Teaching and synthesis laboratories need to boil and reflux liquids in 500 mL round-bottom flasks without an open flame. They want an electric heating mantle: a bench heater that cradles the lower half of the flask and warms it evenly. The user lowers the flask in from above, holds its neck in a stand, and sets the heat by hand anywhere from a gentle simmer to full. It must show at a glance whether mains is present and whether it is heating. OFF must leave the heater dead whichever way round the plug sits.

People will leave it on with no flask, or let a flask boil dry, and it must protect itself. Flasks also break: a 300 mL spill must not reach live parts. The housing is wiped with 70% ethanol, cold and unplugged. Rooms run from 5 to 40 °C. IEC 61010-1 and IEC 61010-2-010 apply.

It runs on 230 V, 50 Hz and takes the laboratory's detachable cords with IEC 60320 C13 connectors. Our accessory rod holder bolts to the back with two 6 mm bolts, 21 mm apart.

This is a middle-priced product, so cost matters, but not ahead of safety. We make 6,000 a year. The firm has machining, moulding, press and coating shops, a sewing room and electrical assembly, and buys castings, extrusions, technical textiles, boards and components.

| Need | Target or limit |
|---|---|
| Flask | 500 mL, ISO 1773, bulb 105 mm |
| 300 mL water, 20 °C to boiling | 20 min at most |
| Hottest liquid | 250 °C |
| Size without cord | 225 wide, 250 deep, 185 mm high at most |
| Mass without cord | 1.8 kg at most |
| Push down into the cradle | 20 N |
| Stands with a full flask | on a 10° slope |
| Outside wall, water boiling, any room | 80 °C at most |
| Earth pin to any outer metal | 0.1 Ω at most |

The designer's answer:

**How much heat, and where**

Bringing 300 mL of water from 20 to 100 °C takes 0.3 × 4186 × 80 = 100 kJ. In 20 minutes that is 84 W into the water, before anything soaks into the heater or escapes. I choose 250 W, so a third of the heat has to arrive. Over the lower half of a 105 mm bulb, 173 cm², that is 1.4 W/cm². The element draws 250 / 230 = 1.09 A and measures 230² / 250 = 212 Ω.

The cradle could be a hard ceramic bowl with the wire set in it. It is robust, but a blown flask touches a hard bowl at a few points only. I use a knitted silica nest instead, which yields to the glass. It follows the bulb to 75° up from the pole, then its wall leans out 15° so the flask goes in easily. The steel mouth is 121 mm wide, 8 mm clear of the bulb all round.

Behind the knit I sew a 3 mm heating cord, a nickel-chromium coil in silica braid, in 13 turns from 20° to 85° up from the pole. That is 3.5 m of cord at a pitch of about 5 mm, which leaves 2 mm between turns.

**Controls under the heat, or beside it**

A box beside the heated head would keep the electrics out of the way of spills. A head 170 mm across leaves 80 mm of the permitted depth, the knob takes 22, and the control stack needs about 50. It just fits, though not beside the 194 mm head that a cooler wall calls for, which leaves 56 mm. It also needs a second housing with its own bottom and seam, next to a hot wall. I put the controls underneath, in one round housing that stays within the height limit. The price is that a broken flask now empties itself above the mains, so I need a real barrier between the two.

That barrier is a support dish of 0.6 mm steel. It sits on the base like a lid, with its rim turned down outside the base wall. Its well is 15 mm deep and holds about 0.2 L. Anything more crosses the raised deck and runs down outside the base. The dish has one hole through its deck, for the three heater leads, with a silicone grommet sealed round them. The grommet stands 1.8 mm above the deck, and the leads hang in a drip loop below it.

**Keeping the heat in**

Round the cord goes a 4 mm cup of aluminium silicate felt, then three 10 mm wraps: 34 mm of wool at the sides. Underneath, a seat, a collar and a pad, each 10 mm thick, carry the cup. The shell rises straight at 97 mm radius, which leaves nearly 4 mm of air outside the wool; tapering to 85 mm, it would have room for two wraps only. The third wrap is notched round the grommet and two earth studs.

The flask's weight goes through nest, cord and wool into the dish, then down the base wall to the feet. The cup meets the seat only at the edge of its 68 mm bore, and the pad at its bottom, so the wool will settle under the 20 N push before it bears more widely. A pull on the nest takes another path. Its hem is laced to a stainless ring, and three nuts draw the ring up against 6 mm spacers under the shell's top. That leaves 0.8 mm between ring and lip for a 1 mm hem, so the hem is nipped as well as sewn.

**Setting the power**

A series rheostat is simple, but at its worst setting it burns a quarter of full power, 62 W, inside the base. A closed-loop controller needs a probe in the liquid and costs more than this product should carry. I use a triac dimmer. At 1.09 A and a little under 1 V it loses about 0.9 W. On a small channel heat sink of 24 K/W that is 22 K above the air in the base, which has six slots in the bottom plate. How warm that air gets in a 40 °C room has to be worked out, since the triac's junction may not pass 125 °C.

The potentiometer carries a two-pole mains switch that closes in the first 30° of a 300° travel, so one knob does everything and OFF cuts both poles. A red neon shows mains. A green one lies across the heating cord alone, so it goes out if the cord loses its supply.

For the forgotten heater, a 350 °C ceramic disc cut-out presses on the back of the nest's pole, inside the cord's first turn. I estimate that it opens 6 to 8 minutes after the flask boils dry or is lifted out. A closed 2 A fuse holder sits beside the inlet.

**Steel parts and how they are made**

At 6,000 a year, press tools for round parts pay. Rolling and welding the walls would leave a seam to dress on every one. Shell, base and bottom plate are 0.8 mm DC01, powder coated. The base wall is a straight cup: a blank of about 309 mm drawn to 200 is a ratio of 1.55, which is easy. The shell's blank of about 331 mm ends in a 194 mm top, 1.71, with a step out to the skirt, so it is drawn in stages. Holes are pierced after drawing. The dish is zinc plated. The block behind the rod-holder holes is machined from steel bar.

The shell's skirt hangs over the dish's rim, with 0.3 mm on each side of that rim for coatings and scatter. Three M3 screws pass through the skirt and notches in the rim into weld nuts in the base. They alone set the shell's height.

The retainer and bottom plate come from compound dies, and the flat wool and the films from steel-rule dies. The nest and wool cup are shaped on ball formers. The knob and the two frames that fit the flat inlet to the round wall are injection moulded, and the rubber feet are compression moulded. I buy the cord set, inlet, potentiometer, lamps, cut-out, triac, heating cord and fasteners.

Six welded earth studs take seven terminals, one wire in each. Shell, dish, base and bottom plate each have a wired bond, because a coated seam is no earth path.

**Putting it together**

Studs, weld nuts and the rod-holder block go on before coating, and the block is sealed round its edge with silicone after it. The base gets its films, inlet, fuse holder, potentiometer, knob, board and lamps. Separately, the nest is laced to its ring and the cord, cut-out and cup are sewn on. The shell is filled upside down: nest, wraps, seat, collar, pad, then the dish with the leads threaded through. The third wrap goes in before the other two, bent in over the shell's earth stud. That head goes on the base, the seam screws go in, and the wires are joined from below. The feet then clamp the bottom plate.

**Check against the brief**

- Flask: met; up to 75° from the pole the rows of the knit lie on a 52.5 mm radius.
- Boiling in 20 min: to be tested; 6.7 min if no heat were lost.
- Gentle simmer to full, and even warming: to be tested, at both ends of the knob's heating range.
- 250 °C liquid: to be tested. I estimate 160 W holds oil at 300 °C. The test must also show that the cut-out stays closed, because with the relay one trip ends the run.
- Size: met. 204 mm wide, 228 mm deep from knob to inlet screws, 167 mm high.
- Mass: to be weighed with the bowl and the relay; about 1.6 kg as modelled. The 0.8 mm sheet is 0.156 m², 0.98 kg; the dish adds 0.2 kg, and wool and fittings the rest. A bowl of 230 cm² in 0.5 mm sheet adds about 0.09 kg, which makes 1.7 kg before the relay.
- 20 N push: to be tested, for how far the wool settles.
- 10° slope: met. The line between two feet is 42.5 mm from the axis. Even with all the weight at the bulb's centre, 154.5 mm up, it tips at 15°.
- Outside wall at 80 °C: missed, by estimate. With two wraps in a tapering shell I expect about 75 °C in a 22 °C room, so about 93 °C at 40 °C. That is why the shell is straight and holds a third wrap. Whether that takes off the 13 K, at the notches too, has to be worked out.
- Earth at 0.1 Ω, and the two safety standards: to be tested.
- OFF dead either way round: met for the heating cord, two poles. The red lamp and the wiring ahead of the switch stay live until the heater is unplugged.
- Mains shown: met, the red lamp. Heating shown: to be tested, for whether the green neon still lights at the lowest setting.
- C13 cord: met, C14 inlet. Rod holder: met for the spacing only, two 6.5 mm holes 20.9 mm apart, with M6 threads behind them. They are blind and 8.4 mm deep, and even a bottoming tap leaves the last 2 mm unfinished, so the bolts must reach 6 mm past the wall and no more. I have to ask how long the holder's own bolts are; if they don't suit, they or the block must change.
- Left on empty or dry: missed, by estimate. I estimate a 530 °C peak on the face of the knit, and its back touches a cord that may reach 660 °C. A glass knit is good for 550 °C only, so the nest is knitted from silica yarn, like the cord's braid, which is good for 800 °C. The heater leads' sleeving is still glass where it meets the cord, and must become silica too; so must the hem's glass lacing, unless it is shown to stay below 550 °C. The cut-out also closes again as it cools, so a forgotten heater cycles until someone comes. A relay on the board must keep the heat off until the knob has been back to OFF. How it tells an open cut-out from a low setting, and pulls in only at switch-on, has to be worked out. The third wrap shifts these temperatures and the cut-out's delay, and the bowl will too, so both must be measured with them in place.
- 300 mL spill: missed at the heating cord and cut-out, which it wets; to be tested for the mains parts in the base. About 0.1 L passes the well and runs down the outside, past the inlet and the two rod-holder holes. With no holder fitted these would let it in, so a sealed steel block with two parallel blind M6 threads closes them from behind. The wool is soaked and must dry fully before use. An earthed, watertight stainless bowl between knit and cord must catch the spill: half the bulb alone is 2/3 × π × 5.25³ = 303 mL, but boiling has to be tested with it. The cord can then no longer be sewn to the knit. How the bowl is held and earthed without leading heat into the shell, and how it is insulated from the cord, has to be worked out.
- Ethanol wiping: to be tested on the knob and films.
- Cost: not costed.

The knob sets power, not temperature. The user still has to watch the flask.

I have yet to put the bowl, the relay and the silica sleeving into the model that follows. It can't be released without all three, nor before the outside wall is known to keep to 80 °C.

design.py (build123d, millimetres) builds the pieces and their assembly, and ends with product, the parts list, where each made piece names the folder of its shop programs. Its other words: bodies: what moves as one, the first standing still; joins: how the copies of a body hold; joints: a tree, each at 0 in the pose drawn; holds_by: the pair that keeps a setting, or hand, or load; loose: taken away before the rest moves; flexible: thin and springy; cables: drawn only; order: each copy with the way it comes from, and how far; show: about six seconds of the product at work; in_place: wound, tied or threaded where it sits; carries: the load of its use; yearly: how many are made in a year; spec: the ratings, loads, sizes and flows of such a product. Part 1 of 2:

FILE: design.py
"""Heating mantle for a 500 mL round-bottom flask, 230 V, 250 W."""
from math import atan, cos, degrees, radians, sin, sqrt, tan

from build123d import *


# Angles run round the housing from the knob, toward +x.
HEIGHT = 167
SHEET = 0.8
TIGHT = 2 * SHEET  # inside radius of the tight drawn corners

# Base
BASE_R, BASE_Z = 100, 17
WALL_R = BASE_R - SHEET
BASE_TOP = 86  # its trimmed edge, under the skirt
RIM_W, RIM_ROUND = 4, 1.9  # folded rim round the bottom plate
LEDGE_Z = 21  # underside of the ledge that the bottom plate is screwed to
LAND_R, OPENING_R = 68, 90  # three-cornered opening in that ledge
ROD_HOLES, ROD_HOLE_D, ROD_HOLE_Z = (133, 145), 6.5, 48  # for a rod holder
BLOCK_W, BLOCK_H, BLOCK_T, BLOCK_PITCH, BLOCK_BORE, BLOCK_DEEP = 34, 12, 11, 21, 5, 9  # closes them from behind; its blind bores are tapped M6

# Support dish: its rim is turned down outside the base like a lid, so that what overflows runs off outside
DISH_T, DISH_ROUND, DISH_FLARE = 0.6, 3, 6
SEAM_GAP = 0.3  # each side of that rim, for the coats and the scatter of the draws
CUFF_R, CUFF_Z, CUFF_ROUND = BASE_R + SEAM_GAP, 79, 2 * DISH_T
DECK_Z = BASE_TOP + CUFF_ROUND - sqrt(CUFF_ROUND**2 - (CUFF_ROUND - SEAM_GAP) ** 2)  # its corner sits on the base's edge
NOTCH_D, NOTCH_Z = 6, 80.5  # the seam screws key the rim and clamp it

# Shell: the seam screws alone set its height, 1 clear of the dish
SKIRT_R = CUFF_R + DISH_T + SEAM_GAP + SHEET
SKIRT_Z, STEP_Z, STEP_RISE, STEP_ROUND = 78, 88, 2, 3
SHELL_R, TOP_ROUND = 97, 4  # straight, to hold a third wrap
MOUTH_R, LIP_H = 60.5, 7
SEAM_ANGLES, SEAM_Z, SEAM_HOLE = (-60, 60, 180), 81.5, 3.6

# Screws and weld studs M3, with weld nuts or with nuts and spring washers
SCREW_D, SCREW_HEAD, SCREW_HEAD_H, CLEAR_D = 3, 5.6, 2.4, 3.4
SHORT, LONG, INLET_SCREW_L, NUT_AF, NUT_H, SPRING_T = 8, 10, 12, 5.5, 2.4, 0.8
WELD_NUT_AF, WELD_NUT_H, WELD_NUT_HOLE = 7.5, 3, 4.5  # DIN 929
WELD_STUD_L, FLANGE_T = 12, 1  # ISO 13918

# Bottom plate and feet
PLATE_R = 94.5
SLOTS, SLOT_PITCH, SLOT_L, SLOT_W = 6, 20, 45, 4
FOOT_TURN, FOOT_R = 40, 85
FOOT_H = LEDGE_Z - SHEET
FOOT_TOP_D, FOOT_END_D, FOOT_BORE = 19, 15.5, 7.5
FOOT_SEAT, SLEEVE_D, SLEEVE_L, WASHER_T = 4.5, 4.5, 4, 0.5  # the screw tightens on a steel sleeve

# Nest: takes a 500 mL round-bottom flask, ISO 1773, bulb 105
BULB_R, NEST_DEPTH = 52.5, 65
BULB_Z = HEIGHT - NEST_DEPTH + BULB_R
HEM_Z = HEIGHT - LIP_H - BULB_Z  # top of the hem, above the bulb's centre
ROWS, ROW_ANGLE, FIRST_ROW, WALES = 15, 6, 5, 56
FLARE = 15  # its wall leans out so far toward the mouth
CLOTH, STITCH_DEEP, WALE_H = 1, 2, 1.6
HEM_R, HEM_H = 64.5, 3  # turned up behind the lip

# Retainer: the hem is laced to it, and three nuts draw it up on spacers until it nips the hem against the lip
RETAINER_BORE_R, RETAINER_T, HANGER_R, SPACER_D, SPACER_L = 59.5, 0.6, 68.5, 5, 6
SEWING_HOLES, SEWING_D, SEWING_R, YARN_D = 24, 2, 62.5, 0.8
RETAINER_Z = HEIGHT - SHEET - FLANGE_T - SPACER_L - RETAINER_T

# Heating cord and the wool round it
CORD_D, CORD_TURNS, CORD_FROM, CORD_TO = 3, 13, 20, 85  # its ends, in degrees up from the pole
CORD_R = BULB_R + STITCH_DEEP + CLOTH + CORD_D / 2
CUP_R, CUP_T, CUP_TOP = CORD_R + CORD_D / 2, 4, RETAINER_Z - BULB_Z
BLANKET, SEAT_R = 10, 34
PAD_R = CUP_R + CUP_T
PAD_Z = BULB_Z - PAD_R - 2 * BLANKET
WRAP_Z = DECK_Z + DISH_T
INNER_WRAP = PAD_R, RETAINER_Z - WRAP_Z  # inside radius and height
OUTER_WRAP = PAD_R + BLANKET, HEIGHT - SHEET - WRAP_Z
THIRD_WRAP = PAD_R + 2 * BLANKET, OUTER_WRAP[1]
DISH_Z = PAD_Z - DISH_T
LEAD_ANGLE, GROMMET_R = 90, 89  # the dish's only hole, above the well and over nothing live; the grommet pinches the sheet, and the leads are sealed in with silicone
GROMMET_HOLE, GROMMET_BORE, GROMMET_D, GROMMET_H, GROMMET_GROOVE, LEAD_D = 8, 5, 12, 4.1, 0.5, 2.3

# Cut-out: its cap presses on the back of the nest, inside the cord's first turn, from a pocket in the wool cup
CUTOUT_H, CUTOUT_PITCH, CUTOUT_TABS, CUTOUT_TAB_Z = 13.5, 24, 15, 12
POCKET_R, POCKET_ROUND, POCKET_DEEP = 17, 1, PAD_R + BLANKET - CUP_T
COLLAR_R = POCKET_R + CUP_T

# Adhesive films
FILM = 0.3
FACE_R = BASE_R + FILM
PANEL_L, PANEL_H, PANEL_Z, PANEL_ROUND = 200, 49, 49, 3
LABEL_L, LABEL_H, LABEL_Z, LABEL_ROUND, LABEL_ANGLE = 52, 30, 36, 1, 115

# Neon lamps
LAMP_ANGLE, LAMP_Z = 28.5, 47.5
BEZEL_D, BEZEL_H, LENS_D, LENS_SEAT, LENS_H = 15, 8, 9, 3, 10
LAMP_THREAD, LAMP_BARREL, LAMP_TAB, LAMP_NUT_AF, LAMP_NUT_H = 10, 20, 5, 12, 2

# Knob
KNOB_Z, KNOB_GAP = 47, 1
KNOB_OFF, KNOB_TRAVEL = 150, 300  # the pointer stands so far left of straight up
SWITCH_ANGLE = 30  # the mains switch closes within it
KNOB_D, KNOB_H, KNOB_SKIRT_H = 24, 21, 4
GRIP_D, GRIP_TAPER, FLUTES, FLUTE_R, FLUTE_DEEP, CAP_R, CAP_DEEP = 18, 3, 10, 3, 0.6, 70, 0.3
POINTER = (KNOB_SKIRT_H / 2, 2.6, 11.5, 10), (KNOB_H - 1, 2, 9.3, 9)  # height, width, and reach of its nose and its tail
KNOB_WALL, KNOB_ROUND, HUB_WALL, HUB_L, HUB_BORE = 1.8, 0.5, 1.2, 6, 6.05
RIBS, RIB_W, RIB_CRUSH = 6, 0.35, 0.1  # they key into the shaft's splines and are crushed on their floors

# Potentiometer with two-pole switch and 6 mm knurled split shaft; a toothed washer earths it on bare steel
POT_D, POT_DEPTH, POT_BUSH, POT_BUSH_L, POT_PITCH, POT_TAB, POT_TAB_H = 24, 10, 9.5, 9.5, 25.4 / 32, 11.5, 1.5
SWITCH_D, SWITCH_DEPTH, PIN_L = 20, 12, 6
POT_NUT_AF, POT_NUT_H, TOOTHED_D, TOOTHED_T, ROTOR_D, ROTOR_T, ROTOR_Z = 12.7, 2, 15, 0.6, 18, 2, 3
SHAFT_D, SHAFT_END, SPLINES, SPLINE_L, SPLINE_DEEP = 6, 19, 18, 7, 0.25
POT_R = sqrt(WALL_R**2 - (TOOTHED_D / 2) ** 2) - TOOTHED_T  # its face
POT_PINS = {"RV1": [(-16, -7.5), (-16, 0), (-16, 7.5)], "SW1": [(5, 5), (-5, 5)], "SW2": [(5, -5), (-5, -5)]}

# Control board, screwed to two nylon standoffs; the pins are soldered last
BOARD_W, BOARD_H, BOARD_T = 60, 46, 1.6
STANDOFF_L, BOARD_SCREWS, BOARD_HOLE, PIN_HOLE = 25, [(0, -16), (0, 16)], 3.2, 1.2
VH_PITCH = 7.92  # mains and heater plug in, JST VH
PLUG_PADS = {"neutral": (9, -17), "live": (9 + VH_PITCH, -17), "heater": (-9 - VH_PITCH, -17), "heater return": (-9, -17)}
LAMP_PADS = {"red": (25, -11), "red return": (0, -9.5), "green return": (-10.5, -8.5)}

# Triac TO-220 on the board, its middle leg cranked forward, with a heat sink on its insulated tab
TRIAC_AT, TRIAC_PINS = (15.5, 14.5), [(0, 2.54), (-4.5, 0), (0, -2.54)]  # A1, A2, gate
TRIAC_BACK, TRIAC_TAB, TRIAC_Z, TRIAC_HOLE_Z = 3.15, 1.3, 5, 17.8
SINK_W, SINK_DEEP, SINK_H, SINK_T = 13.2, 9.5, 19, 1.2

# Closed fuse holder beside the inlet, and the mains wires, each in a P-clip on the wall
FUSE_D, FUSE_L, LOOM_D = 10, 38, 4
CLIP_ANGLES, CLIP_Z, CLIP_W, CLIP_T = (212, 270), 45, 10, 1.2

# Inlet IEC 60320 C14, and the cord with its C13 connector
INLET_ANGLE, INLET_Z = 180, 44
INLET_W, INLET_H, INLET_CORE, INLET_T, INLET_EAR_T, INLET_RIM, INLET_SCREWS = 50, 24, 29, 4, 2, 1.2, 40
INLET_CUT, INLET_CUT_R, INLET_BEHIND, INLET_TAB = (27.5, 20), 2, 16, 8
INLET_DEEP, INLET_PINS = 16.5, {"live": (-7, -2), "neutral": (7, -2), "earth": (0, 2)}
SADDLE_T, BACKING_T, SADDLE_DRAFT = 1, 4.2, 1  # they fit both faces of the round wall to the flat flange and the nuts
INLET_SAG = BASE_R + SADDLE_T - sqrt(BASE_R**2 - (INLET_SCREWS / 2) ** 2)  # from its ears to the wall
CONNECTOR_L, MAINS_D = 50, 6.8
PLUG_AT, PLUG_TURN, PLUG_TILT = (-210, 66, 23), 25, 9
PLUG_D, PLUG_NOSE, PLUG_DEEP, PLUG_FLOOR, PLUG_BODY, PLUG_SLEEVE, PLUG_RIBS, PLUG_TAIL = 39.5, 36.8, 17.5, 15.2, 38, 24, 5, 60
PLUG_L = PLUG_BODY + PLUG_SLEEVE + PLUG_TAIL

# Earth studs M4
STUD_D, STUD_L, STUD_WASHER_T, LOCK_T = 4, 10, 0.8, 0.9
TERMINAL_T, TERMINAL_L, BARREL_R, BARREL_L = 0.75, 11, 1.65, 4.8
SHELL_STUD_ANGLE, SHELL_STUD_Z, STUD_SAG = 205, 100, 0.05

# Notches in the third wrap's lower edge, for the grommet, the shell's earth stud, and the dish's with its wire: angle, width, height
WRAP_NOTCHES = [(LEAD_ANGLE, 14, 12), (SHELL_STUD_ANGLE, 14, 26), (243, 36, 12)]

UP = (Align.CENTER, Align.CENTER, Align.MIN)
DOWN = (Align.CENTER, Align.CENTER, Align.MAX)
FLIP = Rot(180, 0, 0)


def on_wall(angle, z, r=BASE_R):
    """A place on the round wall: its z points outward and its y up."""
    return Rot(0, 0, angle) * Pos(0, -r, z) * Rot(90, 0, 0)


def clip_loop(d):
    """The loop of a P-clip of that size, seen from its screw hole."""
    return Pos(0, d / 2 + CLIP_T + CLIP_W / 2, d / 2 + CLIP_T) * Rot(0, 90, 0)


# Sections of the pressings: corners (r, z, radius) of one face, with the sheet on its left
SHELL_LINE = [(SKIRT_R, SKIRT_Z), (SKIRT_R, STEP_Z, STEP_ROUND), (SHELL_R, STEP_Z + STEP_RISE, TIGHT),
              (SHELL_R, HEIGHT, TOP_ROUND), (MOUTH_R, HEIGHT, TIGHT + SHEET), (MOUTH_R, HEIGHT - LIP_H)]
BASE_LINE = [(0, LEDGE_Z), (BASE_R - RIM_W, LEDGE_Z, TIGHT), (BASE_R - RIM_W, BASE_Z, RIM_ROUND),
             (BASE_R, BASE_Z, RIM_ROUND), (BASE_R, BASE_TOP)]
DISH_LINE = [(0, DISH_Z), (PAD_R + 2, DISH_Z, DISH_ROUND), (PAD_R + DISH_FLARE, DECK_Z, DISH_ROUND),
             (CUFF_R, DECK_Z, CUFF_ROUND), (CUFF_R, CUFF_Z)]

# Places
FOOT_PLACES = [Rot(0, 0, FOOT_TURN + k * 120) * Pos(0, -FOOT_R) for k in range(3)]
PLATE_PLACE = Pos(0, 0, FOOT_H) * Rot(0, 0, FOOT_TURN)
SEAM_PLACES = [on_wall(a, SEAM_Z, SKIRT_R) for a in SEAM_ANGLES]
WELD_NUT_PLACES = [*[on_wall(a, SEAM_Z, sqrt(WALL_R**2 - WELD_NUT_AF**2 / 3)) * FLIP for a in SEAM_ANGLES],
                   *[place * Pos(0, 0, LEDGE_Z + SHEET) for place in FOOT_PLACES]]
LAMP_PLACES = [on_wall(a, LAMP_Z, FACE_R) for a in (-LAMP_ANGLE, LAMP_ANGLE)]
POT_PLACE = on_wall(0, KNOB_Z, POT_R)
BOARD_PLACE = on_wall(0, KNOB_Z, WALL_R - FLANGE_T - STANDOFF_L) * Rot(0, 180, 0)
TRIAC_PLACE = BOARD_PLACE * Pos(*TRIAC_AT, BOARD_T)
SINK_PLACE = TRIAC_PLACE * Pos(TRIAC_BACK, 0, TRIAC_HOLE_Z) * Rot(0, 90, 0)
KNOB_PLACE = on_wall(0, KNOB_Z, FACE_R + KNOB_GAP) * Rot(0, 0, KNOB_OFF)
INLET_PLACE = on_wall(INLET_ANGLE, INLET_Z, BASE_R + SADDLE_T)
BACKING_PLACE = on_wall(INLET_ANGLE, INLET_Z, WALL_R - BACKING_T)
BLOCK_PLACE = on_wall(sum(ROD_HOLES) / 2, ROD_HOLE_Z, WALL_R - BLOCK_T)
EARS = [Pos(x, 0) for x in (-INLET_SCREWS / 2, INLET_SCREWS / 2)]
CONNECTOR_PLACE = INLET_PLACE * Pos(0, 0, INLET_T)
PLUG_PLACE = Pos(PLUG_AT) * Rot(0, 0, PLUG_TURN) * Rot(0, 90 + PLUG_TILT, 90)
NEST_PLACE = Pos(0, 0, BULB_Z) * Rot(0, 0, LEAD_ANGLE)
WRAP_PLACE = Pos(0, 0, WRAP_Z) * Rot(0, 0, LEAD_ANGLE)  # their butted ends are stitched, and the leads pass between them
CUTOUT_PLACE = NEST_PLACE * Pos(0, 0, CUTOUT_H - POCKET_DEEP) * FLIP
GROMMET_PLACE = Rot(0, 0, LEAD_ANGLE) * Pos(0, -GROMMET_R, DECK_Z)
SEAT = Pos(0, 0, FLANGE_T)  # of what lies on a weld stud
HANGERS = [place * Pos(0, 0, HEIGHT - SHEET) * FLIP for place in PolarLocations(HANGER_R, 3)]
STANDOFFS = [on_wall(0, KNOB_Z + y, WALL_R) * FLIP for x, y in BOARD_SCREWS]
CLIPS = [on_wall(a, CLIP_Z, WALL_R) * FLIP for a in CLIP_ANGLES]
FUSE_PLACE, LOOM_PLACE = (place * SEAT * clip_loop(d) for place, d in zip(CLIPS, (FUSE_D, LOOM_D)))
NUT_PLACES = [*[BACKING_PLACE * ear * FLIP for ear in EARS],
              *[place * SEAT * Pos(0, 0, SPACER_L + RETAINER_T) for place in HANGERS],
              *[place * SEAT * Pos(0, 0, 2 * CLIP_T) for place in CLIPS], SINK_PLACE * Pos(0, 0, SINK_T)]
EARTH_PLACES = [  # supply earth, then bonds under the dish, in the shell, on the bottom plate, on the dish and in the base
    FOOT_PLACES[1] * Pos(20, 5, LEDGE_Z + SHEET) * Rot(0, 0, 90),
    Rot(0, 0, 160) * Pos(0, -GROMMET_R, DECK_Z) * FLIP,
    on_wall(SHELL_STUD_ANGLE, SHELL_STUD_Z, SHELL_R)
    * Rot(180, 0, -90) * Pos(0, 0, SHEET + STUD_SAG),
    PLATE_PLACE * Pos(45, 0, SHEET) * Rot(0, 0, 90),
    Rot(0, 0, 235) * Pos(0, -GROMMET_R, WRAP_Z),
    FOOT_PLACES[1] * Pos(-20, 5, LEDGE_Z + SHEET) * Rot(0, 0, 90),
]
RING_PLACES = [place * SEAT * Pos(0, 0, STUD_WASHER_T) for place in EARTH_PLACES]  # one wire to a terminal, which points along x
RING_PLACES.append(RING_PLACES[-1] * Pos(0, 0, TERMINAL_T) * Rot(0, 0, 90))  # the last stud takes two
LOCK_PLACES = [place * Pos(0, 0, TERMINAL_T) for place in (*RING_PLACES[:-2], RING_PLACES[-1])]

# Holes: a place and a diameter
LAMP_HOLES = [(a, LAMP_Z, LAMP_THREAD + 0.4) for a in (-LAMP_ANGLE, LAMP_ANGLE)]
PANEL_HOLES = [*LAMP_HOLES, (0, KNOB_Z, KNOB_D - 5)]  # clear of the potentiometer's nut
BASE_HOLES = [*[(on_wall(a, z), d) for a, z, d in LAMP_HOLES], (POT_PLACE, POT_BUSH + 0.5), (POT_PLACE * Pos(0, POT_TAB), 3),
              *[(on_wall(a, ROD_HOLE_Z), ROD_HOLE_D) for a in ROD_HOLES],
              *[(on_wall(a, SEAM_Z), WELD_NUT_HOLE) for a in SEAM_ANGLES],
              *[(INLET_PLACE * ear * Pos(0, 0, -INLET_SAG), CLEAR_D) for ear in EARS],
              *[(place * Pos(0, 0, LEDGE_Z), WELD_NUT_HOLE) for place in FOOT_PLACES]]
DISH_HOLES = [(GROMMET_PLACE, GROMMET_HOLE), *[(on_wall(a, NOTCH_Z, CUFF_R), NOTCH_D) for a in SEAM_ANGLES]]
OPENING = [(place * Pos(0, FOOT_R + 2 * LAND_R)).position for place in FOOT_PLACES]
OPENING_ROUND = 2 * LAND_R - OPENING_R


def pressing(corners, thickness):
    """A round shell of sheet, from the corners of its section."""
    with BuildPart() as part:
        with BuildSketch(Plane.XZ):
            with BuildLine():
                FilletPolyline([c[:2] for c in corners], radius=[c[2] for c in corners[1:-1]])
                offset(amount=thickness, side=Side.LEFT)
            make_face()
        revolve(axis=Axis.Z)
    return part.part


def make_shell():
    with BuildPart() as shell:
        add(pressing(SHELL_LINE, SHEET))
        with Locations(*SEAM_PLACES):
            Cylinder(SEAM_HOLE / 2, 6, mode=Mode.SUBTRACT)
    return shell.part


def make_base():
    with BuildPart() as base:
        add(pressing(BASE_LINE, SHEET))
        with BuildSketch(Plane.XY.offset(LEDGE_Z)) as opening:
            Polygon(*OPENING, align=None)
            fillet(opening.vertices(), OPENING_ROUND)
        extrude(amount=2, both=True, mode=Mode.SUBTRACT)
        with BuildSketch(Plane(INLET_PLACE)):
            RectangleRounded(*INLET_CUT, INLET_CUT_R)
        extrude(amount=-5, mode=Mode.SUBTRACT)
        for place, d in BASE_HOLES:
            with Locations(place):
                Cylinder(d / 2, 8, mode=Mode.SUBTRACT)
    return base.part


def make_holder_block():
    """Its front fits the inside of the round wall, and its two bores are parallel."""
    with BuildPart() as block:
        Box(BLOCK_W, BLOCK_H, BLOCK_T + 1, align=UP)
        with Locations(Pos(0, 0, BLOCK_T - WALL_R) * Rot(90, 0, 0)):
            Cylinder(WALL_R, 2 * BLOCK_H, mode=Mode.INTERSECT)
        with Locations((0, 0, BLOCK_T - BLOCK_DEEP)), GridLocations(BLOCK_PITCH, 0, 2, 1):
            Cylinder(BLOCK_BORE / 2, BLOCK_DEEP + 1, align=UP, mode=Mode.SUBTRACT)
    return block.part


def make_bottom_plate():
    with BuildPart() as plate:
        with BuildSketch():
            Circle(PLATE_R)
            with GridLocations(0, SLOT_PITCH, 1, SLOTS):
                SlotOverall(SLOT_L, SLOT_W, mode=Mode.SUBTRACT)
            with PolarLocations(FOOT_R, 3, -90):
                Circle(CLEAR_D / 2, mode=Mode.SUBTRACT)
        extrude(amount=SHEET)
    return plate.part


def make_support_dish():
    with BuildPart() as dish:
        add(pressing(DISH_LINE, DISH_T))
        for place, d in DISH_HOLES:
            with Locations(place):
                Cylinder(d / 2, 4, mode=Mode.SUBTRACT)
    return dish.part


def on_nest(r, rise):
    """Radius, height and slope of a round face that runs out into the nest's flare, so many degrees up from its pole."""
    slope = radians(min(rise, 90 - FLARE))
    on = BULB_R * (radians(rise) - slope)
    return r * sin(slope) + on * cos(slope), on * sin(slope) - r * cos(slope), slope


def knit_rings():
    """Each ring of the nest's inner face: radius, height, the face's slope, and how far the wales stand out."""
    rings = []
    for row in range(ROWS):
        for part, deep in (0, STITCH_DEEP), (0.3, 0), (0.7, 0):  # hollow, then the two edges of the row
            r, z, slope = on_nest(BULB_R + deep, FIRST_ROW + (row + part) * ROW_ANGLE)
            rings.append((r, z, slope, WALE_H * sin(slope) ** 2 if deep else 0))
    hem = (rings[-1][0] + 1.5, HEM_Z, 20), (HEM_R - 0.8, HEM_Z, 20), (HEM_R, HEM_Z + 0.8, 70), (HEM_R, HEM_Z + HEM_H, 90)
    return rings + [(r, z, radians(slope), 0) for r, z, slope in hem]


def knit_body(out):
    """The room inside the nest, grown by out."""
    with BuildPart() as body:
        for r, z, slope, wale in knit_rings():
            with BuildSketch(Plane.XY.offset(z - out * cos(slope))):
                with BuildLine():
                    Spline([Vector(r + out * sin(slope) - k % 2 * wale, 0).rotate(Axis.Z, k * 180 / WALES) for k in range(2 * WALES)], periodic=True)
                make_face()
        loft(ruled=True)
    return body.part


def make_nest():
    with BuildPart() as nest:
        add(knit_body(CLOTH))
        add(knit_body(0), mode=Mode.SUBTRACT)
    return nest.part


def make_retainer():
    with BuildPart() as ring:
        with BuildSketch():
            Circle(PAD_R + BLANKET)
            Circle(RETAINER_BORE_R, mode=Mode.SUBTRACT)
            with PolarLocations(HANGER_R, len(HANGERS)):
                Circle(CLEAR_D / 2, mode=Mode.SUBTRACT)
            with PolarLocations(SEWING_R, SEWING_HOLES, 180 / SEWING_HOLES):
                Circle(SEWING_D / 2, mode=Mode.SUBTRACT)
        extrude(amount=RETAINER_T)
    return ring.part


def make_lacing():
    """A running stitch through the hem and the retainer's holes."""
    heights = -YARN_D / 2, RETAINER_T + CLOTH
    with BuildPart() as yarn:
        with BuildLine() as seam:
            FilletPolyline([Vector(SEWING_R, 0, heights[(k + 1) // 2 % 2]).rotate(Axis.Z, (k // 2 + 0.5) * 360 / SEWING_HOLES)
                            for k in range(2 * SEWING_HOLES)], radius=YARN_D * 0.75)
        with BuildSketch(Plane(seam.line @ 0, z_dir=seam.line % 0)):
            Circle(YARN_D / 2)
        sweep()
    return yarn.part


def on_cord(part):
    """A point of the cord's spiral about the bulb's centre, from 0 at the pole to 1 at the rim."""
    r, z, slope = on_nest(CORD_R, CORD_FROM + part * (CORD_TO - CORD_FROM))
    return Vector(0, -r, z).rotate(Axis.Z, 360 * CORD_TURNS * part)


def make_heating_element():
    steps = 16 * CORD_TURNS
    with BuildPart() as cord:
        with BuildLine() as spiral:
            Spline([on_cord(k / steps) for k in range(steps + 1)])
        with BuildSketch(Plane(spiral.line @ 0, z_dir=spiral.line % 0)):
            Circle(CORD_D / 2)
        sweep(is_frenet=True)
    return cord.part


def cup_body(out):
    """The room inside the wool cup, grown by out."""
    with BuildPart() as body:
        Cylinder(POCKET_R + out, POCKET_DEEP + out, align=DOWN)
        fillet(body.edges().sort_by(Axis.Z)[0], POCKET_ROUND + out)
        Sphere(CUP_R + out, arc_size2=0, align=DOWN)
        Cylinder(CUP_R + out, CUP_TOP, align=UP)
    return body.part


def make_wool_cup():
    with BuildPart() as cup:
        add(cup_body(CUP_T))
        add(cup_body(0), mode=Mode.SUBTRACT)
    return cup.part


def make_wool_wrap(inside, height):
    with BuildPart() as wrap:
        Cylinder(inside + BLANKET, height, align=UP)
        Hole(inside)
    return wrap.part


def make_third_wrap():
    with BuildPart() as wrap:
        add(make_wool_wrap(*THIRD_WRAP))
        for angle, width, height in WRAP_NOTCHES:
            with Locations(Rot(0, 0, angle) * Pos(0, -THIRD_WRAP[0])):
                Box(width, 4 * BLANKET, height, align=UP, mode=Mode.SUBTRACT)
    return wrap.part


def make_wool_seat():
    with BuildPart() as seat:
        Cylinder(PAD_R, BLANKET, align=UP)
        Hole(SEAT_R)
    return seat.part


def make_wool_collar():
    with BuildPart() as collar:
        Cylinder(PAD_R, BLANKET, align=UP)
        Hole(COLLAR_R)
    return collar.part


def make_wool_pad():
    with BuildPart() as pad:
        Cylinder(PAD_R, BLANKET, align=UP)
    return pad.part


def make_foot():
    with BuildPart() as foot:
        Cone(FOOT_END_D / 2, FOOT_TOP_D / 2, FOOT_H, align=UP)
        fillet(foot.edges().sort_by(Axis.Z)[0], 1.2)
        Cone(FOOT_BORE / 2 + 0.2, FOOT_BORE / 2, FOOT_H - FOOT_SEAT, align=UP, mode=Mode.SUBTRACT)
        Cylinder(SLEEVE_D / 2, FOOT_H, align=UP, mode=Mode.SUBTRACT)
    return foot.part


def film(length, height, corner):
    """A film of that length laid on the base's wall, about the angle 0."""
    half = length / 2 / BASE_R
    with BuildPart() as part:
        Cylinder(FACE_R, height)
        Cylinder(BASE_R, height, mode=Mode.SUBTRACT)
        with BuildSketch():
            Polygon((0, 0), (-FACE_R * tan(half), -FACE_R), (FACE_R * tan(half), -FACE_R), align=None)
        extrude(amount=height, both=True, mode=Mode.INTERSECT)
        fillet(part.edges().filter_by(lambda edge: abs(edge.length - FILM) < 0.01), corner)
    return part.part


def make_panel_film():
    with BuildPart() as panel:
        add(film(PANEL_L, PANEL_H, PANEL_ROUND))
        for angle, z, d in PANEL_HOLES:
            with Locations(on_wall(angle, z - PANEL_Z)):
                Cylinder(d / 2, 4, mode=Mode.SUBTRACT)
    return panel.part


def make_rating_label():
    return film(LABEL_L, LABEL_H, LABEL_ROUND)


def inlet_flange():
    """The outline of the inlet's flange."""
    with BuildSketch() as flange:
        RectangleRounded(INLET_CORE, INLET_H, 2)
        with Locations(*EARS):
            Circle((INLET_W - INLET_SCREWS) / 2)
        make_hull()
    return flange.sketch


def inlet_frame(wall_r, wall_z, mode):
    """A frame round the inlet's body: flat below, and cut above to a face of the wall."""
    with BuildPart() as frame:
        with BuildSketch():
            add(inlet_flange())
        extrude(amount=BACKING_T + 1, taper=SADDLE_DRAFT)
        with BuildSketch():
            RectangleRounded(*INLET_CUT, INLET_CUT_R)
        extrude(amount=BACKING_T + 1, taper=-SADDLE_DRAFT, mode=Mode.SUBTRACT)
        with Locations(Pos(0, 0, wall_z) * Rot(90, 0, 0)):
            Cylinder(wall_r, INLET_W, mode=mode)
        with Locations(*EARS):
            Hole(CLEAR_D / 2)
    return frame.part


def make_inlet_saddle():
    return inlet_frame(BASE_R, SADDLE_T + BASE_R, Mode.SUBTRACT)


def make_inlet_backing():
    return inlet_frame(WALL_R, BACKING_T - WALL_R, Mode.INTERSECT)


def make_knob():
    top, seat = KNOB_H - KNOB_WALL, POT_R + SHAFT_END - FACE_R - KNOB_GAP
    with BuildPart() as knob:
        with BuildSketch(Plane.XZ):  # skirt
            Polygon((0, 0), (KNOB_D / 2, 0), (KNOB_D / 2 - 0.1, KNOB_SKIRT_H / 2), (GRIP_D / 2 + 0.5, KNOB_SKIRT_H), (0, KNOB_SKIRT_H), align=None)
        revolve(axis=Axis.Z)
        with BuildSketch(Plane.XY.offset(KNOB_SKIRT_H)):  # fluted grip
            Circle(GRIP_D / 2)
            with PolarLocations(GRIP_D / 2 + FLUTE_R - FLUTE_DEEP, FLUTES, 90 + 180 / FLUTES):
                Circle(FLUTE_R, mode=Mode.SUBTRACT)
        extrude(amount=KNOB_H - KNOB_SKIRT_H - 1, taper=GRIP_TAPER)
        with Locations((0, 0, KNOB_H - 1)):  # cap
            Cone(GRIP_D / 2 - 1.5, GRIP_D / 2 - 2, 1, align=UP)
        for z, width, nose, tail in POINTER:
            with BuildSketch(Plane.XY.offset(z)), Locations((0, (nose - tail) / 2)):
                Rectangle(width, nose + tail)
        loft()
        with BuildSketch(Plane.XZ) as core:  # cored out round the nut and the hub
            Polygon((0, 0), (KNOB_D / 2 - KNOB_WALL, 0), (GRIP_D / 2 - KNOB_WALL - 0.2, KNOB_SKIRT_H - KNOB_WALL),
                    (GRIP_D / 2 - KNOB_WALL - 1.2, top), (0, top), align=None)
            fillet(core.vertices().filter_by(lambda corner: corner.X > 0 and corner.Y > 0), KNOB_ROUND)
        revolve(axis=Axis.Z, mode=Mode.SUBTRACT)
        with BuildSketch(Plane.XY.offset(top)):  # hub
            Circle(SHAFT_D / 2 + HUB_WALL)
        extrude(amount=top - seat + HUB_L, dir=(0, 0, -1), taper=0.5)
        fillet(knob.edges().filter_by_position(Axis.Z, top, top).sort_by(SortBy.LENGTH)[0], KNOB_ROUND)
        with Locations((0, 0, seat)):  # bore, with a shoulder for the shaft's end
            Cone(HUB_BORE / 2 + 0.06, HUB_BORE / 2, HUB_L, align=DOWN, mode=Mode.SUBTRACT)
            Cone(SHAFT_D / 2 - 0.7, SHAFT_D / 2 - 0.9, top - seat, align=UP, mode=Mode.SUBTRACT)
        chamfer(knob.edges().filter_by_position(Axis.Z, seat - HUB_L, seat - HUB_L).sort_by(SortBy.LENGTH)[0], 0.3)  # lead-in
        with Locations((0, 0, seat)), PolarLocations(SHAFT_D / 2 - SPLINE_DEEP - RIB_CRUSH, RIBS, 180 / SPLINES):
            Box(HUB_WALL / 2, RIB_W, HUB_L - 1, align=(Align.MIN, Align.CENTER, Align.MAX))
        with Locations(Pos(0, 0, KNOB_H - CAP_DEEP + CAP_R) * Rot(90, 0, 0)):  # dished cap
            Sphere(CAP_R, mode=Mode.SUBTRACT)
    return knob.part


def make_control_board():
    with BuildPart() as board:
        with BuildSketch():
            Rectangle(BOARD_W, BOARD_H)
            with Locations(*sum(POT_PINS.values(), [])):
                Circle(PIN_HOLE / 2, mode=Mode.SUBTRACT)
            with Locations(TRIAC_AT), Locations(*TRIAC_PINS):
                Circle(PIN_HOLE / 2, mode=Mode.SUBTRACT)
            with Locations(*BOARD_SCREWS):
                Circle(BOARD_HOLE / 2, mode=Mode.SUBTRACT)
        extrude(amount=BOARD_T)
    return board.part


# Bought parts
def make_potentiometer():
    with BuildPart() as body:
        Cylinder(POT_D / 2, POT_DEPTH, align=DOWN)
        Cylinder(POT_BUSH / 2, POT_BUSH_L, align=UP)
        Cylinder(SHAFT_D / 2 + 0.05, 2 * POT_BUSH_L, mode=Mode.SUBTRACT)
        with Locations((0, 0, -ROTOR_Z)):
            Cylinder(ROTOR_D / 2 + 0.2, ROTOR_T + 0.1, mode=Mode.SUBTRACT)
        with Locations((0, POT_TAB - 0.2)):  # locating tab
            Box(2.4, 0.9, POT_TAB_H, align=UP)
    return body.part


def make_mains_switch():
    """The moulded back of the potentiometer, which keeps every pin 3.5 or more from its can."""
    with BuildPart() as switch:
        Cylinder(SWITCH_D / 2, SWITCH_DEPTH, align=UP)
        Box(2 - POT_PINS["RV1"][0][0], SWITCH_D - 1, 2, align=(Align.MAX, Align.CENTER, Align.MIN))  # carries the track's pins
        with Locations(*sum(POT_PINS.values(), [])):
            Cylinder(0.5, SWITCH_DEPTH + PIN_L, align=UP)
    return switch.part


def make_potentiometer_shaft():
    with BuildPart() as shaft:
        with Locations((0, 0, -ROTOR_Z)):
            Cylinder(ROTOR_D / 2, ROTOR_T)
            Cylinder(SHAFT_D / 2, ROTOR_Z + SHAFT_END, align=UP)
        with Locations((0, 0, SHAFT_END)):  # split and knurl
            Box(1, SHAFT_D, SPLINE_L, align=DOWN, mode=Mode.SUBTRACT)
            with PolarLocations(SHAFT_D / 2, SPLINES, 180 / SPLINES):
                Box(2 * SPLINE_DEEP, 0.4, SPLINE_L, align=DOWN, mode=Mode.SUBTRACT)
    return shaft.part


def make_lamp():
    with BuildPart() as lamp:
        Cylinder(BEZEL_D / 2, BEZEL_H, align=UP)
        with Locations((0, 0, LENS_SEAT)):  # reflector
            Cone(LENS_D / 2 + 0.3, BEZEL_D / 2 - 0.6, BEZEL_H - LENS_SEAT, align=UP, mode=Mode.SUBTRACT)
        Cylinder(LAMP_THREAD / 2, LAMP_BARREL, align=DOWN)
        with Locations((0, 2.5, -LAMP_BARREL), (0, -2.5, -LAMP_BARREL)):
            Box(2.8, 0.5, LAMP_TAB, align=DOWN)
    return lamp.part


def make_lens():
    with BuildPart() as lens:
        with Locations((0, 0, LENS_SEAT)):
            Cylinder(LENS_D / 2, BEZEL_H - LENS_SEAT, align=UP)
            Cylinder(LENS_D / 2 - 1.2, LENS_H - LENS_SEAT, align=UP)
        fillet(lens.edges().sort_by(Axis.Z)[-1], 1)
    return lens.part


def inlet_shape(play=0):
    """The six-cornered section of a C13 or C14 coupler."""
    w, h = 12.3 - play, 8.3 - play
    return Polygon((-w, -h), (w, -h), (w, h - 5), (w - 5, h), (5 - w, h), (-w, h - 5), align=None)


def make_inlet():
    with BuildPart() as inlet:
        with BuildSketch():
            add(inlet_flange())
        extrude(amount=INLET_T)
        with BuildSketch(Plane.XY.offset(INLET_T)):  # the ears are sunk within a rim
            add(inlet_flange())
            offset(amount=-INLET_RIM)
            Rectangle(INLET_CORE, INLET_H, mode=Mode.SUBTRACT)
        extrude(amount=INLET_EAR_T - INLET_T, mode=Mode.SUBTRACT)
        with BuildSketch():
            RectangleRounded(INLET_CUT[0] - 0.4, INLET_CUT[1] - 0.4, INLET_CUT_R)
        extrude(amount=-INLET_BEHIND)
        with BuildSketch(Plane.XY.offset(INLET_T)):
            inlet_shape()
        extrude(amount=-INLET_DEEP, mode=Mode.SUBTRACT)
        for name, at in INLET_PINS.items():
            with Locations((*at, INLET_T - INLET_DEEP)):
                Box(2, 4, 15 if name == "earth" else 12, align=UP)
            with Locations((*at, -INLET_BEHIND)):
                Box(0.8, 4.8, INLET_TAB, align=DOWN)
        with Locations(*EARS):
            Hole(CLEAR_D / 2)
    return inlet.part


def make_connector():
    with BuildPart() as connector:
        with BuildSketch():
            inlet_shape(0.2)
        extrude(amount=-INLET_DEEP)
        with Locations(*[(*at, -INLET_DEEP) for at in INLET_PINS.values()]):
            Box(2.1, 4.2, INLET_DEEP - 1, align=UP, mode=Mode.SUBTRACT)
        for z, width, height in (0, 23, 16), (18, 21, 14), (22, 22, 16), (29, 15, 14):  # grip
            with BuildSketch(Plane.XY.offset(z)):
                RectangleRounded(width, height, 3)
        loft(ruled=True)
        with Locations((0, 0, 29)):  # slotted bend relief
            Cone(7, 5, CONNECTOR_L - 29, align=UP)
        with Locations(*[(0, y, z) for y in (-6, 6) for z in (33, 40)]):
            Box(16, 7, 2.5, mode=Mode.SUBTRACT)
        Cylinder(MAINS_D / 2 + 0.5, CONNECTOR_L, align=UP)
    return connector.part


def make_mains_plug():
    with BuildPart() as plug:
        with BuildSketch():
            Circle(PLUG_NOSE / 2)
            with GridLocations(PLUG_NOSE, 0, 2, 1):  # for the socket's guide ribs
                Rectangle(5, 5.4, mode=Mode.SUBTRACT)
            with GridLocations(0, 2 * PLUG_FLOOR + 20, 1, 2):  # for its earth clips
                Rectangle(9, 20, mode=Mode.SUBTRACT)
        extrude(amount=PLUG_DEEP)
        with Locations((0, 10)):  # for a socket's earth pin
            Cylinder(2.6, 16, align=UP, mode=Mode.SUBTRACT)
        with Locations((0, 0, PLUG_DEEP)):
            Cylinder(PLUG_D / 2, 4, align=UP)
        with BuildSketch(Plane.XY.offset(PLUG_DEEP + 4)):
            Circle(PLUG_D / 2)
        with BuildSketch(Plane.XY.offset(PLUG_BODY)):
            RectangleRounded(22, 15, 6)
        loft()
        with Locations((0, 0, PLUG_BODY)):  # bend relief and the first length of cord
            Cylinder(MAINS_D / 2 + 1, PLUG_SLEEVE, align=UP)
            Cylinder(MAINS_D / 2, PLUG_SLEEVE + PLUG_TAIL, align=UP)
        for k in range(PLUG_RIBS):
            with Locations((0, 0, PLUG_BODY + (k + 0.5) * PLUG_SLEEVE / PLUG_RIBS)):
                Cylinder(MAINS_D / 2 + 3 - 0.3 * k, 0.6 * PLUG_SLEEVE / PLUG_RIBS)
    return plug.part


def make_plug_contacts():
    with BuildPart() as contacts:
        with GridLocations(19, 0, 2, 1):
            Cylinder(2.4, 19, align=DOWN)
        fillet(contacts.edges().group_by(Axis.Z)[0], 1.7)
        with Locations((0, 0, 1)), GridLocations(0, 2 * PLUG_FLOOR + 0.8, 1, 2):  # earth strips
            Box(5, 0.8, PLUG_DEEP - 1, align=UP)
    return contacts.part


def make_cutout():
    with BuildPart() as cutout:
        with BuildSketch(Plane.XY.offset(0.5)):  # bracket, sewn on by its ears
            Circle(10)
            with GridLocations(0, CUTOUT_PITCH, 1, 2):
                Circle(4)
            make_hull()
            with GridLocations(0, CUTOUT_PITCH, 1, 2):
                Circle(CLEAR_D / 2, mode=Mode.SUBTRACT)
        extrude(amount=0.6)
        Cylinder(8.5, 1.5, align=UP)
        Cylinder(7.5, CUTOUT_H, align=UP)
        with Locations((0, 0, CUTOUT_TAB_Z)):
            Box(2 * CUTOUT_TABS, 6.3, 0.8)
    return cutout.part


def make_triac():
    back = Align.MAX, Align.CENTER, Align.MIN
    with BuildPart() as triac:
        with Locations((TRIAC_BACK, 0, TRIAC_Z)):
            Box(TRIAC_TAB, 10, 15.6, align=back)
            Box(4.5, 10, 9, align=back)
        with Locations((0, 0, TRIAC_Z + 1)):
            Box(0.25 - TRIAC_PINS[1][0], 0.8, 0.5, align=back)
            with Locations(*TRIAC_PINS):
                Box(0.5, 0.8, TRIAC_Z + BOARD_T + 2, align=DOWN)
        with Locations(Pos(0, 0, TRIAC_HOLE_Z) * Rot(0, 90, 0)):
            Hole(1.85)
    return triac.part


def make_heat_sink():
    with BuildPart() as sink:
        with Locations((SINK_H / 2 - 4, 0)):
            Box(SINK_H, SINK_W, SINK_DEEP, align=UP)
        offset(amount=-SINK_T, openings=[*sink.faces().filter_by(Axis.X), sink.faces().sort_by(Axis.Z)[-1]])
        Hole(CLEAR_D / 2)
    return sink.part


def make_fuse_holder():
    with BuildPart() as holder:
        Cylinder(FUSE_D / 2, FUSE_L)
        chamfer(holder.edges().filter_by(GeomType.CIRCLE), 2.5)
    return holder.part


def make_clip(d):
    with BuildPart() as clip:
        with Locations((0, -CLIP_W / 2)):
            Box(CLIP_W, CLIP_W + CLIP_T + d / 2, 2 * CLIP_T, align=(Align.CENTER, Align.MIN, Align.MIN))
        Hole(CLEAR_D / 2)
        with Locations(clip_loop(d)):
            Cylinder(d / 2 + CLIP_T, CLIP_W)
            Hole(d / 2)
    return clip.part


def make_grommet():
    with BuildPart() as grommet:
        Cylinder(GROMMET_D / 2, GROMMET_H)
        Cylinder(GROMMET_D / 2, GROMMET_GROOVE, mode=Mode.SUBTRACT)
        Cylinder(GROMMET_HOLE / 2, GROMMET_GROOVE)
        Hole(GROMMET_BORE / 2)
    return grommet.part


def make_screw(length):
    with BuildPart() as screw:
        Cylinder(SCREW_D / 2, length, align=DOWN)
        Cylinder(SCREW_HEAD / 2, SCREW_HEAD_H, align=UP)
        fillet(screw.edges().sort_by(Axis.Z)[-1], 1.2)
        with Locations((0, 0, SCREW_HEAD_H)):  # cross recess
            Box(3, 0.7, 1.4, align=DOWN, mode=Mode.SUBTRACT)
            Box(0.7, 3, 1.4, align=DOWN, mode=Mode.SUBTRACT)
    return screw.part


def make_weld_nut():
    with BuildPart() as nut:
        with BuildSketch():
            RegularPolygon(WELD_NUT_AF / 2, 6, major_radius=False)
        extrude(amount=WELD_NUT_H)
        Cylinder(WELD_NUT_HOLE / 2 - 0.05, 0.55, align=DOWN)  # pilot
        Hole(SCREW_D / 2)
    return nut.part


def make_nut(thread, across, height):
    with BuildPart() as nut:
        with BuildSketch():
            RegularPolygon(across / 2, 6, major_radius=False)
            Circle(thread / 2, mode=Mode.SUBTRACT)
        extrude(amount=height)
    return nut.part


def make_washer(bore, outside, thickness):
    with BuildPart() as washer:
        Cylinder(outside / 2, thickness, align=UP)
        Hole(bore / 2)
    return washer.part


def make_stud(d, length):
    with BuildPart() as stud:
        Cylinder(d / 2 + 0.75, FLANGE_T, align=UP)
        Cylinder(d / 2, length, align=UP)
    return stud.part


def make_ring_terminal():
    with BuildPart() as terminal:
        Cylinder(4, TERMINAL_T, align=UP)
        Box(TERMINAL_L - BARREL_L + 0.6, 2.8, TERMINAL_T, align=(Align.MIN, Align.CENTER, Align.MIN))
        Hole(STUD_D / 2 + 0.15)
        with BuildSketch(Plane.YZ.offset(TERMINAL_L)), Locations((0, BARREL_R)):  # crimp barrel
            Circle(BARREL_R)
            Circle(BARREL_R - TERMINAL_T, mode=Mode.SUBTRACT)
        extrude(amount=-BARREL_L)
    return terminal.part


if __name__ == "__main__":
    foot, lamp, lens, terminal = make_foot(), make_lamp(), make_lens(), make_ring_terminal()
    short_screw, long_screw, inlet_screw = make_screw(SHORT), make_screw(LONG), make_screw(INLET_SCREW_L)
    earth_stud, weld_stud = make_stud(STUD_D, STUD_L), make_stud(SCREW_D, WELD_STUD_L)
    lamp_nut, earth_nut = make_nut(LAMP_THREAD, LAMP_NUT_AF, LAMP_NUT_H), make_nut(STUD_D, 7, 3.2)
    foot_washer, lock_washer = make_washer(3.2, 7, WASHER_T), make_washer(4.1, 7.6, LOCK_T)
    weld_nut, nut, spring_washer = make_weld_nut(), make_nut(SCREW_D, NUT_AF, NUT_H), make_washer(3.1, 6.2, SPRING_T)
    spacer, standoff = make_washer(3.2, SPACER_D, SPACER_L), make_nut(SCREW_D, NUT_AF, STANDOFF_L)
    foot_sleeve, stud_washer = make_washer(3.2, SLEEVE_D, SLEEVE_L), make_washer(4.3, 9, STUD_WASHER_T)
    lamp_nut_z = sqrt(WALL_R**2 - (LAMP_NUT_AF / 2) ** 2) - FACE_R - LAMP_NUT_H
    foot_washer_z = FOOT_H - SLEEVE_L - WASHER_T
    assembly = Compound(children=[
        Pos() * make_base(),  # Base-1
        *[place * weld_nut for place in WELD_NUT_PLACES],  # Weld nut
        BLOCK_PLACE * make_holder_block(),  # Holder block-1
        Pos() * make_shell(),  # Shell-1
        *[place * short_screw for place in SEAM_PLACES],  # Short screw
        *[place * weld_stud for place in (*HANGERS, *STANDOFFS, *CLIPS)],  # Weld stud
        PLATE_PLACE * make_bottom_plate(),  # Bottom plate-1
        *[place * foot for place in FOOT_PLACES],  # Foot
        *[place * Pos(0, 0, FOOT_H - SLEEVE_L) * foot_sleeve for place in FOOT_PLACES],  # Foot sleeve
        *[place * Pos(0, 0, foot_washer_z) * foot_washer for place in FOOT_PLACES],  # Foot washer
        *[place * Pos(0, 0, foot_washer_z) * FLIP * long_screw for place in FOOT_PLACES],  # Long screw
        Pos() * make_support_dish(),  # Support dish-1
        GROMMET_PLACE * Pos(0, 0, DISH_T / 2) * make_grommet(),  # Grommet-1
        Pos(0, 0, PAD_Z) * make_wool_pad(),  # Wool pad-1
        Pos(0, 0, PAD_Z + BLANKET) * make_wool_collar(),  # Wool collar-1
        Pos(0, 0, PAD_Z + 2 * BLANKET) * make_wool_seat(),  # Wool seat-1
        WRAP_PLACE * make_wool_wrap(*INNER_WRAP),  # Inner wrap-1
        WRAP_PLACE * make_wool_wrap(*OUTER_WRAP),  # Outer wrap-1
        Pos(0, 0, WRAP_Z) * make_third_wrap(),  # Third wrap-1
        NEST_PLACE * make_wool_cup(),  # Wool cup-1
        NEST_PLACE * make_heating_element(),  # Heating element-1
        CUTOUT_PLACE * make_cutout(),  # Thermal cut-out-1
        NEST_PLACE * make_nest(),  # Nest-1
        Pos(0, 0, RETAINER_Z) * make_retainer(),  # Retainer-1
        Pos(0, 0, RETAINER_Z) * make_lacing(),  # Lacing-1
        *[place * SEAT * spacer for place in HANGERS],  # Spacer
        Pos(0, 0, PANEL_Z) * make_panel_film(),  # Panel film-1
        Pos(0, 0, LABEL_Z) * Rot(0, 0, LABEL_ANGLE) * make_rating_label(),  # Rating label-1
        LAMP_PLACES[0] * lamp,  # Power lamp-1
        LAMP_PLACES[0] * lens,  # Power lamp lens-1
        LAMP_PLACES[1] * lamp,  # Heat lamp-1
        LAMP_PLACES[1] * lens,  # Heat lamp lens-1
        *[place * Pos(0, 0, lamp_nut_z) * Rot(0, 0, 30) * lamp_nut for place in LAMP_PLACES],  # Lamp nut
        POT_PLACE * make_potentiometer(),  # Potentiometer-1
        POT_PLACE * Rot(0, 0, KNOB_OFF) * make_potentiometer_shaft(),  # Potentiometer shaft-1
        POT_PLACE * Pos(0, 0, -POT_DEPTH) * Rot(0, 180, 0) * make_mains_switch(),  # Mains switch-1
        POT_PLACE * make_washer(POT_BUSH + 0.2, TOOTHED_D, TOOTHED_T),  # Toothed washer-1
        on_wall(0, KNOB_Z) * make_nut(POT_BUSH, POT_NUT_AF, POT_NUT_H),  # Potentiometer nut-1
        *[place * SEAT * standoff for place in STANDOFFS],  # Standoff
        BOARD_PLACE * make_control_board(),  # Control board-1
        *[BOARD_PLACE * Pos(*at, BOARD_T) * short_screw for at in BOARD_SCREWS],  # Short screw
        TRIAC_PLACE * make_triac(),  # Triac-1
        SINK_PLACE * make_heat_sink(),  # Heat sink-1
        SINK_PLACE * Pos(0, 0, -TRIAC_TAB) * FLIP * short_screw,  # Short screw-6
        KNOB_PLACE * make_knob(),  # Knob-1
        INLET_PLACE * make_inlet(),  # Inlet-1
        INLET_PLACE * FLIP * make_inlet_saddle(),  # Inlet saddle-1
        BACKING_PLACE * make_inlet_backing(),  # Inlet backing-1
        *[INLET_PLACE * ear * Pos(0, 0, INLET_EAR_T) * inlet_screw for ear in EARS],  # Inlet screw
        FUSE_PLACE * make_fuse_holder(),  # Fuse holder-1
        CLIPS[0] * SEAT * make_clip(FUSE_D),  # Holder clip-1
        CLIPS[1] * SEAT * make_clip(LOOM_D),  # Wire clip-1
        *[place * spring_washer for place in NUT_PLACES],  # Spring washer
        *[place * Pos(0, 0, SPRING_T) * nut for place in NUT_PLACES],  # Nut
        CONNECTOR_PLACE * make_connector(),  # Connector-1
        PLUG_PLACE * make_mains_plug(),  # Mains plug-1
        PLUG_PLACE * make_plug_contacts(),  # Plug contacts-1
        *[place * earth_stud for place in EARTH_PLACES],  # Earth stud
        *[place * SEAT * stud_washer for place in EARTH_PLACES],  # Stud washer

        *[place * terminal for place in RING_PLACES],  # Ring terminal
        *[place * lock_washer for place in LOCK_PLACES],  # Lock washer
        *[place * Pos(0, 0, LOCK_T) * earth_nut for place in LOCK_PLACES],  # Earth nut
    ])


def outward(place, sign=1):
    return Plane(place).z_dir * sign


def put(name, place=Pos(), sign=1, travel=15):
    """A step of assembly along the z of a place."""
    return {"put": name if isinstance(name, list) else [name], "from": outward(place, sign), "travel": travel}


def earthing(n, *second):
    stack = f"Earth stud-{n}", f"Stud washer-{n}", f"Ring terminal-{n}", *second, f"Lock washer-{n}", f"Earth nut-{n}"
    return [put(name, EARTH_PLACES[n - 1]) for name in stack]


def nuts(*numbers):
    return [put(f"{name}-{n}", NUT_PLACES[n - 1]) for n in numbers for name in ("Spring washer", "Nut")]


def thread(male, d, pitch, start, end):
    return [{"male": male, "d": d, "pitch": pitch, "from": [0, 0, start], "to": [0, 0, end]}]


def via(place, at=(0, 0, 0), way=(0, 0, 1), body="frame"):
    """A point of a cable and its direction there, both given in a place."""
    plane = Plane(place)
    return [body, plane.from_local_coords(at), plane.from_local_coords(way) - plane.origin]


def wire(colour, *points, d=2, cover="plastic"):
    return {"d": d, "finish": f"{colour} {cover}", "through": list(points)}


def to_pad(name):
    return via(BOARD_PLACE, (*(PLUG_PADS | LAMP_PADS)[name], BOARD_T), (0, 0, -1))


def from_inlet(name):
    return via(INLET_PLACE, (*INLET_PINS[name], -INLET_BEHIND - INLET_TAB), (0, 0, -1))


def from_lamp(n, y):
    return via(LAMP_PLACES[n], (0, y, -LAMP_BARREL - LAMP_TAB), (0, 0, -1))


def at_earth(n, way):
    return via(RING_PLACES[n - 1], (TERMINAL_L, 0, BARREL_R), (way, 0, 0))


def from_cutout(side, y):
    return via(CUTOUT_PLACE, (side * CUTOUT_TABS, y, CUTOUT_TAB_Z), (side, 0, 0))


def lead(colour, *points):
    """A cold lead: nickel wire in glass sleeving, welded on at its hot end."""
    return wire(colour, *points, d=LEAD_D, cover="fabric")


def down_grommet(angle):
    """Between the ends of the wraps, down at that side of the grommet's bore, and through a drip loop."""
    at = Vector((GROMMET_BORE - LEAD_D) / 2, 0).rotate(Axis.Z, angle)
    points = ((0, 12, 8), (0, -1, 0)), ((0, 0, 3), (0, 0, -1)), ((0, 0, -4), (0, 0, -1)), ((-22, 22, -56 - 3 * at.X), (-1, 1, 0))
    return [via(GROMMET_PLACE, at + point, way) for point, way in points]


def turn(act, by, *curve):
    """A turn of the knob, in degrees against N mm."""
    return {"act": act, "joint": "heat", "from": curve[0][0], "to": curve[-1][0], "grip": "Knob-1", "at": (KNOB_PLACE * Pos(0, 0, 12)).position,
            "hold": "Base-1", "by": ["grease", *by], "curve": list(curve), "source": USUAL}


UNPLUG, CONNECTOR_GRIP = INLET_DEEP + 2, (CONNECTOR_PLACE * Pos(0, 7, 18)).position
USUAL = "usual values for such bought units, neither measured nor worked out"
POT = "rotary potentiometer 24 mm, 500k linear, 350 V track, splined shaft 19, 3/8 in bush, rear pins, with two-pole mains switch 250 V 4 A"
RED, GREEN = (f"neon indicator lamp 10 mm, 230 V AC, reflector bezel 15 x 8, {colour}" for colour in ("red", "green"))
PLUG = "European mains plug CEE 7/7, 10 A, 1.5 m cord 3 x 0.75 mm2"
NYLON = {"material": "PA6", "finish": "black plastic"}
STUD = {"material": "mild steel S235", "finish": "copper plated steel"}
LAMP = {"material": "ABS", "finish": "chrome", "grams": 4, "threads": thread(True, LAMP_THREAD, 0.75, 0, -LAMP_BARREL)}
WOOL = {"material": "felt", "finish": "white felt"}
PAINTED = {"material": "steel DC01", "finish": "#c9c8c3 paint"}

product = {
    "name": "Heating mantle for a 500 mL round flask",
    "yearly": 6000,
    "pieces": {
        "Base": {"folder": "base", **PAINTED},
        "Shell": {"folder": "shell", **PAINTED},
        "Bottom plate": {"folder": "bottom_plate", **PAINTED},
        "Holder block": {"folder": "holder_block", "material": "mild steel S235", "finish": "#c9c8c3 paint"},
        "Support dish": {"folder": "support_dish", "material": "steel DC01", "finish": "zinc steel"},
        "Nest": {"folder": "nest", "material": "fabric", "finish": "#e6d2b0 fabric"},  # knitted from silica yarn
        "Wool cup": {"folder": "wool_cup", **WOOL},
        "Wool pad": {"folder": "wool_pad", **WOOL},
        "Wool collar": {"folder": "wool_collar", **WOOL},
        "Wool seat": {"folder": "wool_seat", **WOOL},
        "Inner wrap": {"folder": "inner_wrap", **WOOL},
        "Outer wrap": {"folder": "outer_wrap", **WOOL},
        "Third wrap": {"folder": "third_wrap", **WOOL},
        "Retainer": {"folder": "retainer", "material": "stainless steel 304", "finish": "stainless steel"},
        "Foot": {"folder": "foot", "material": "rubber NBR", "finish": "black rubber"},
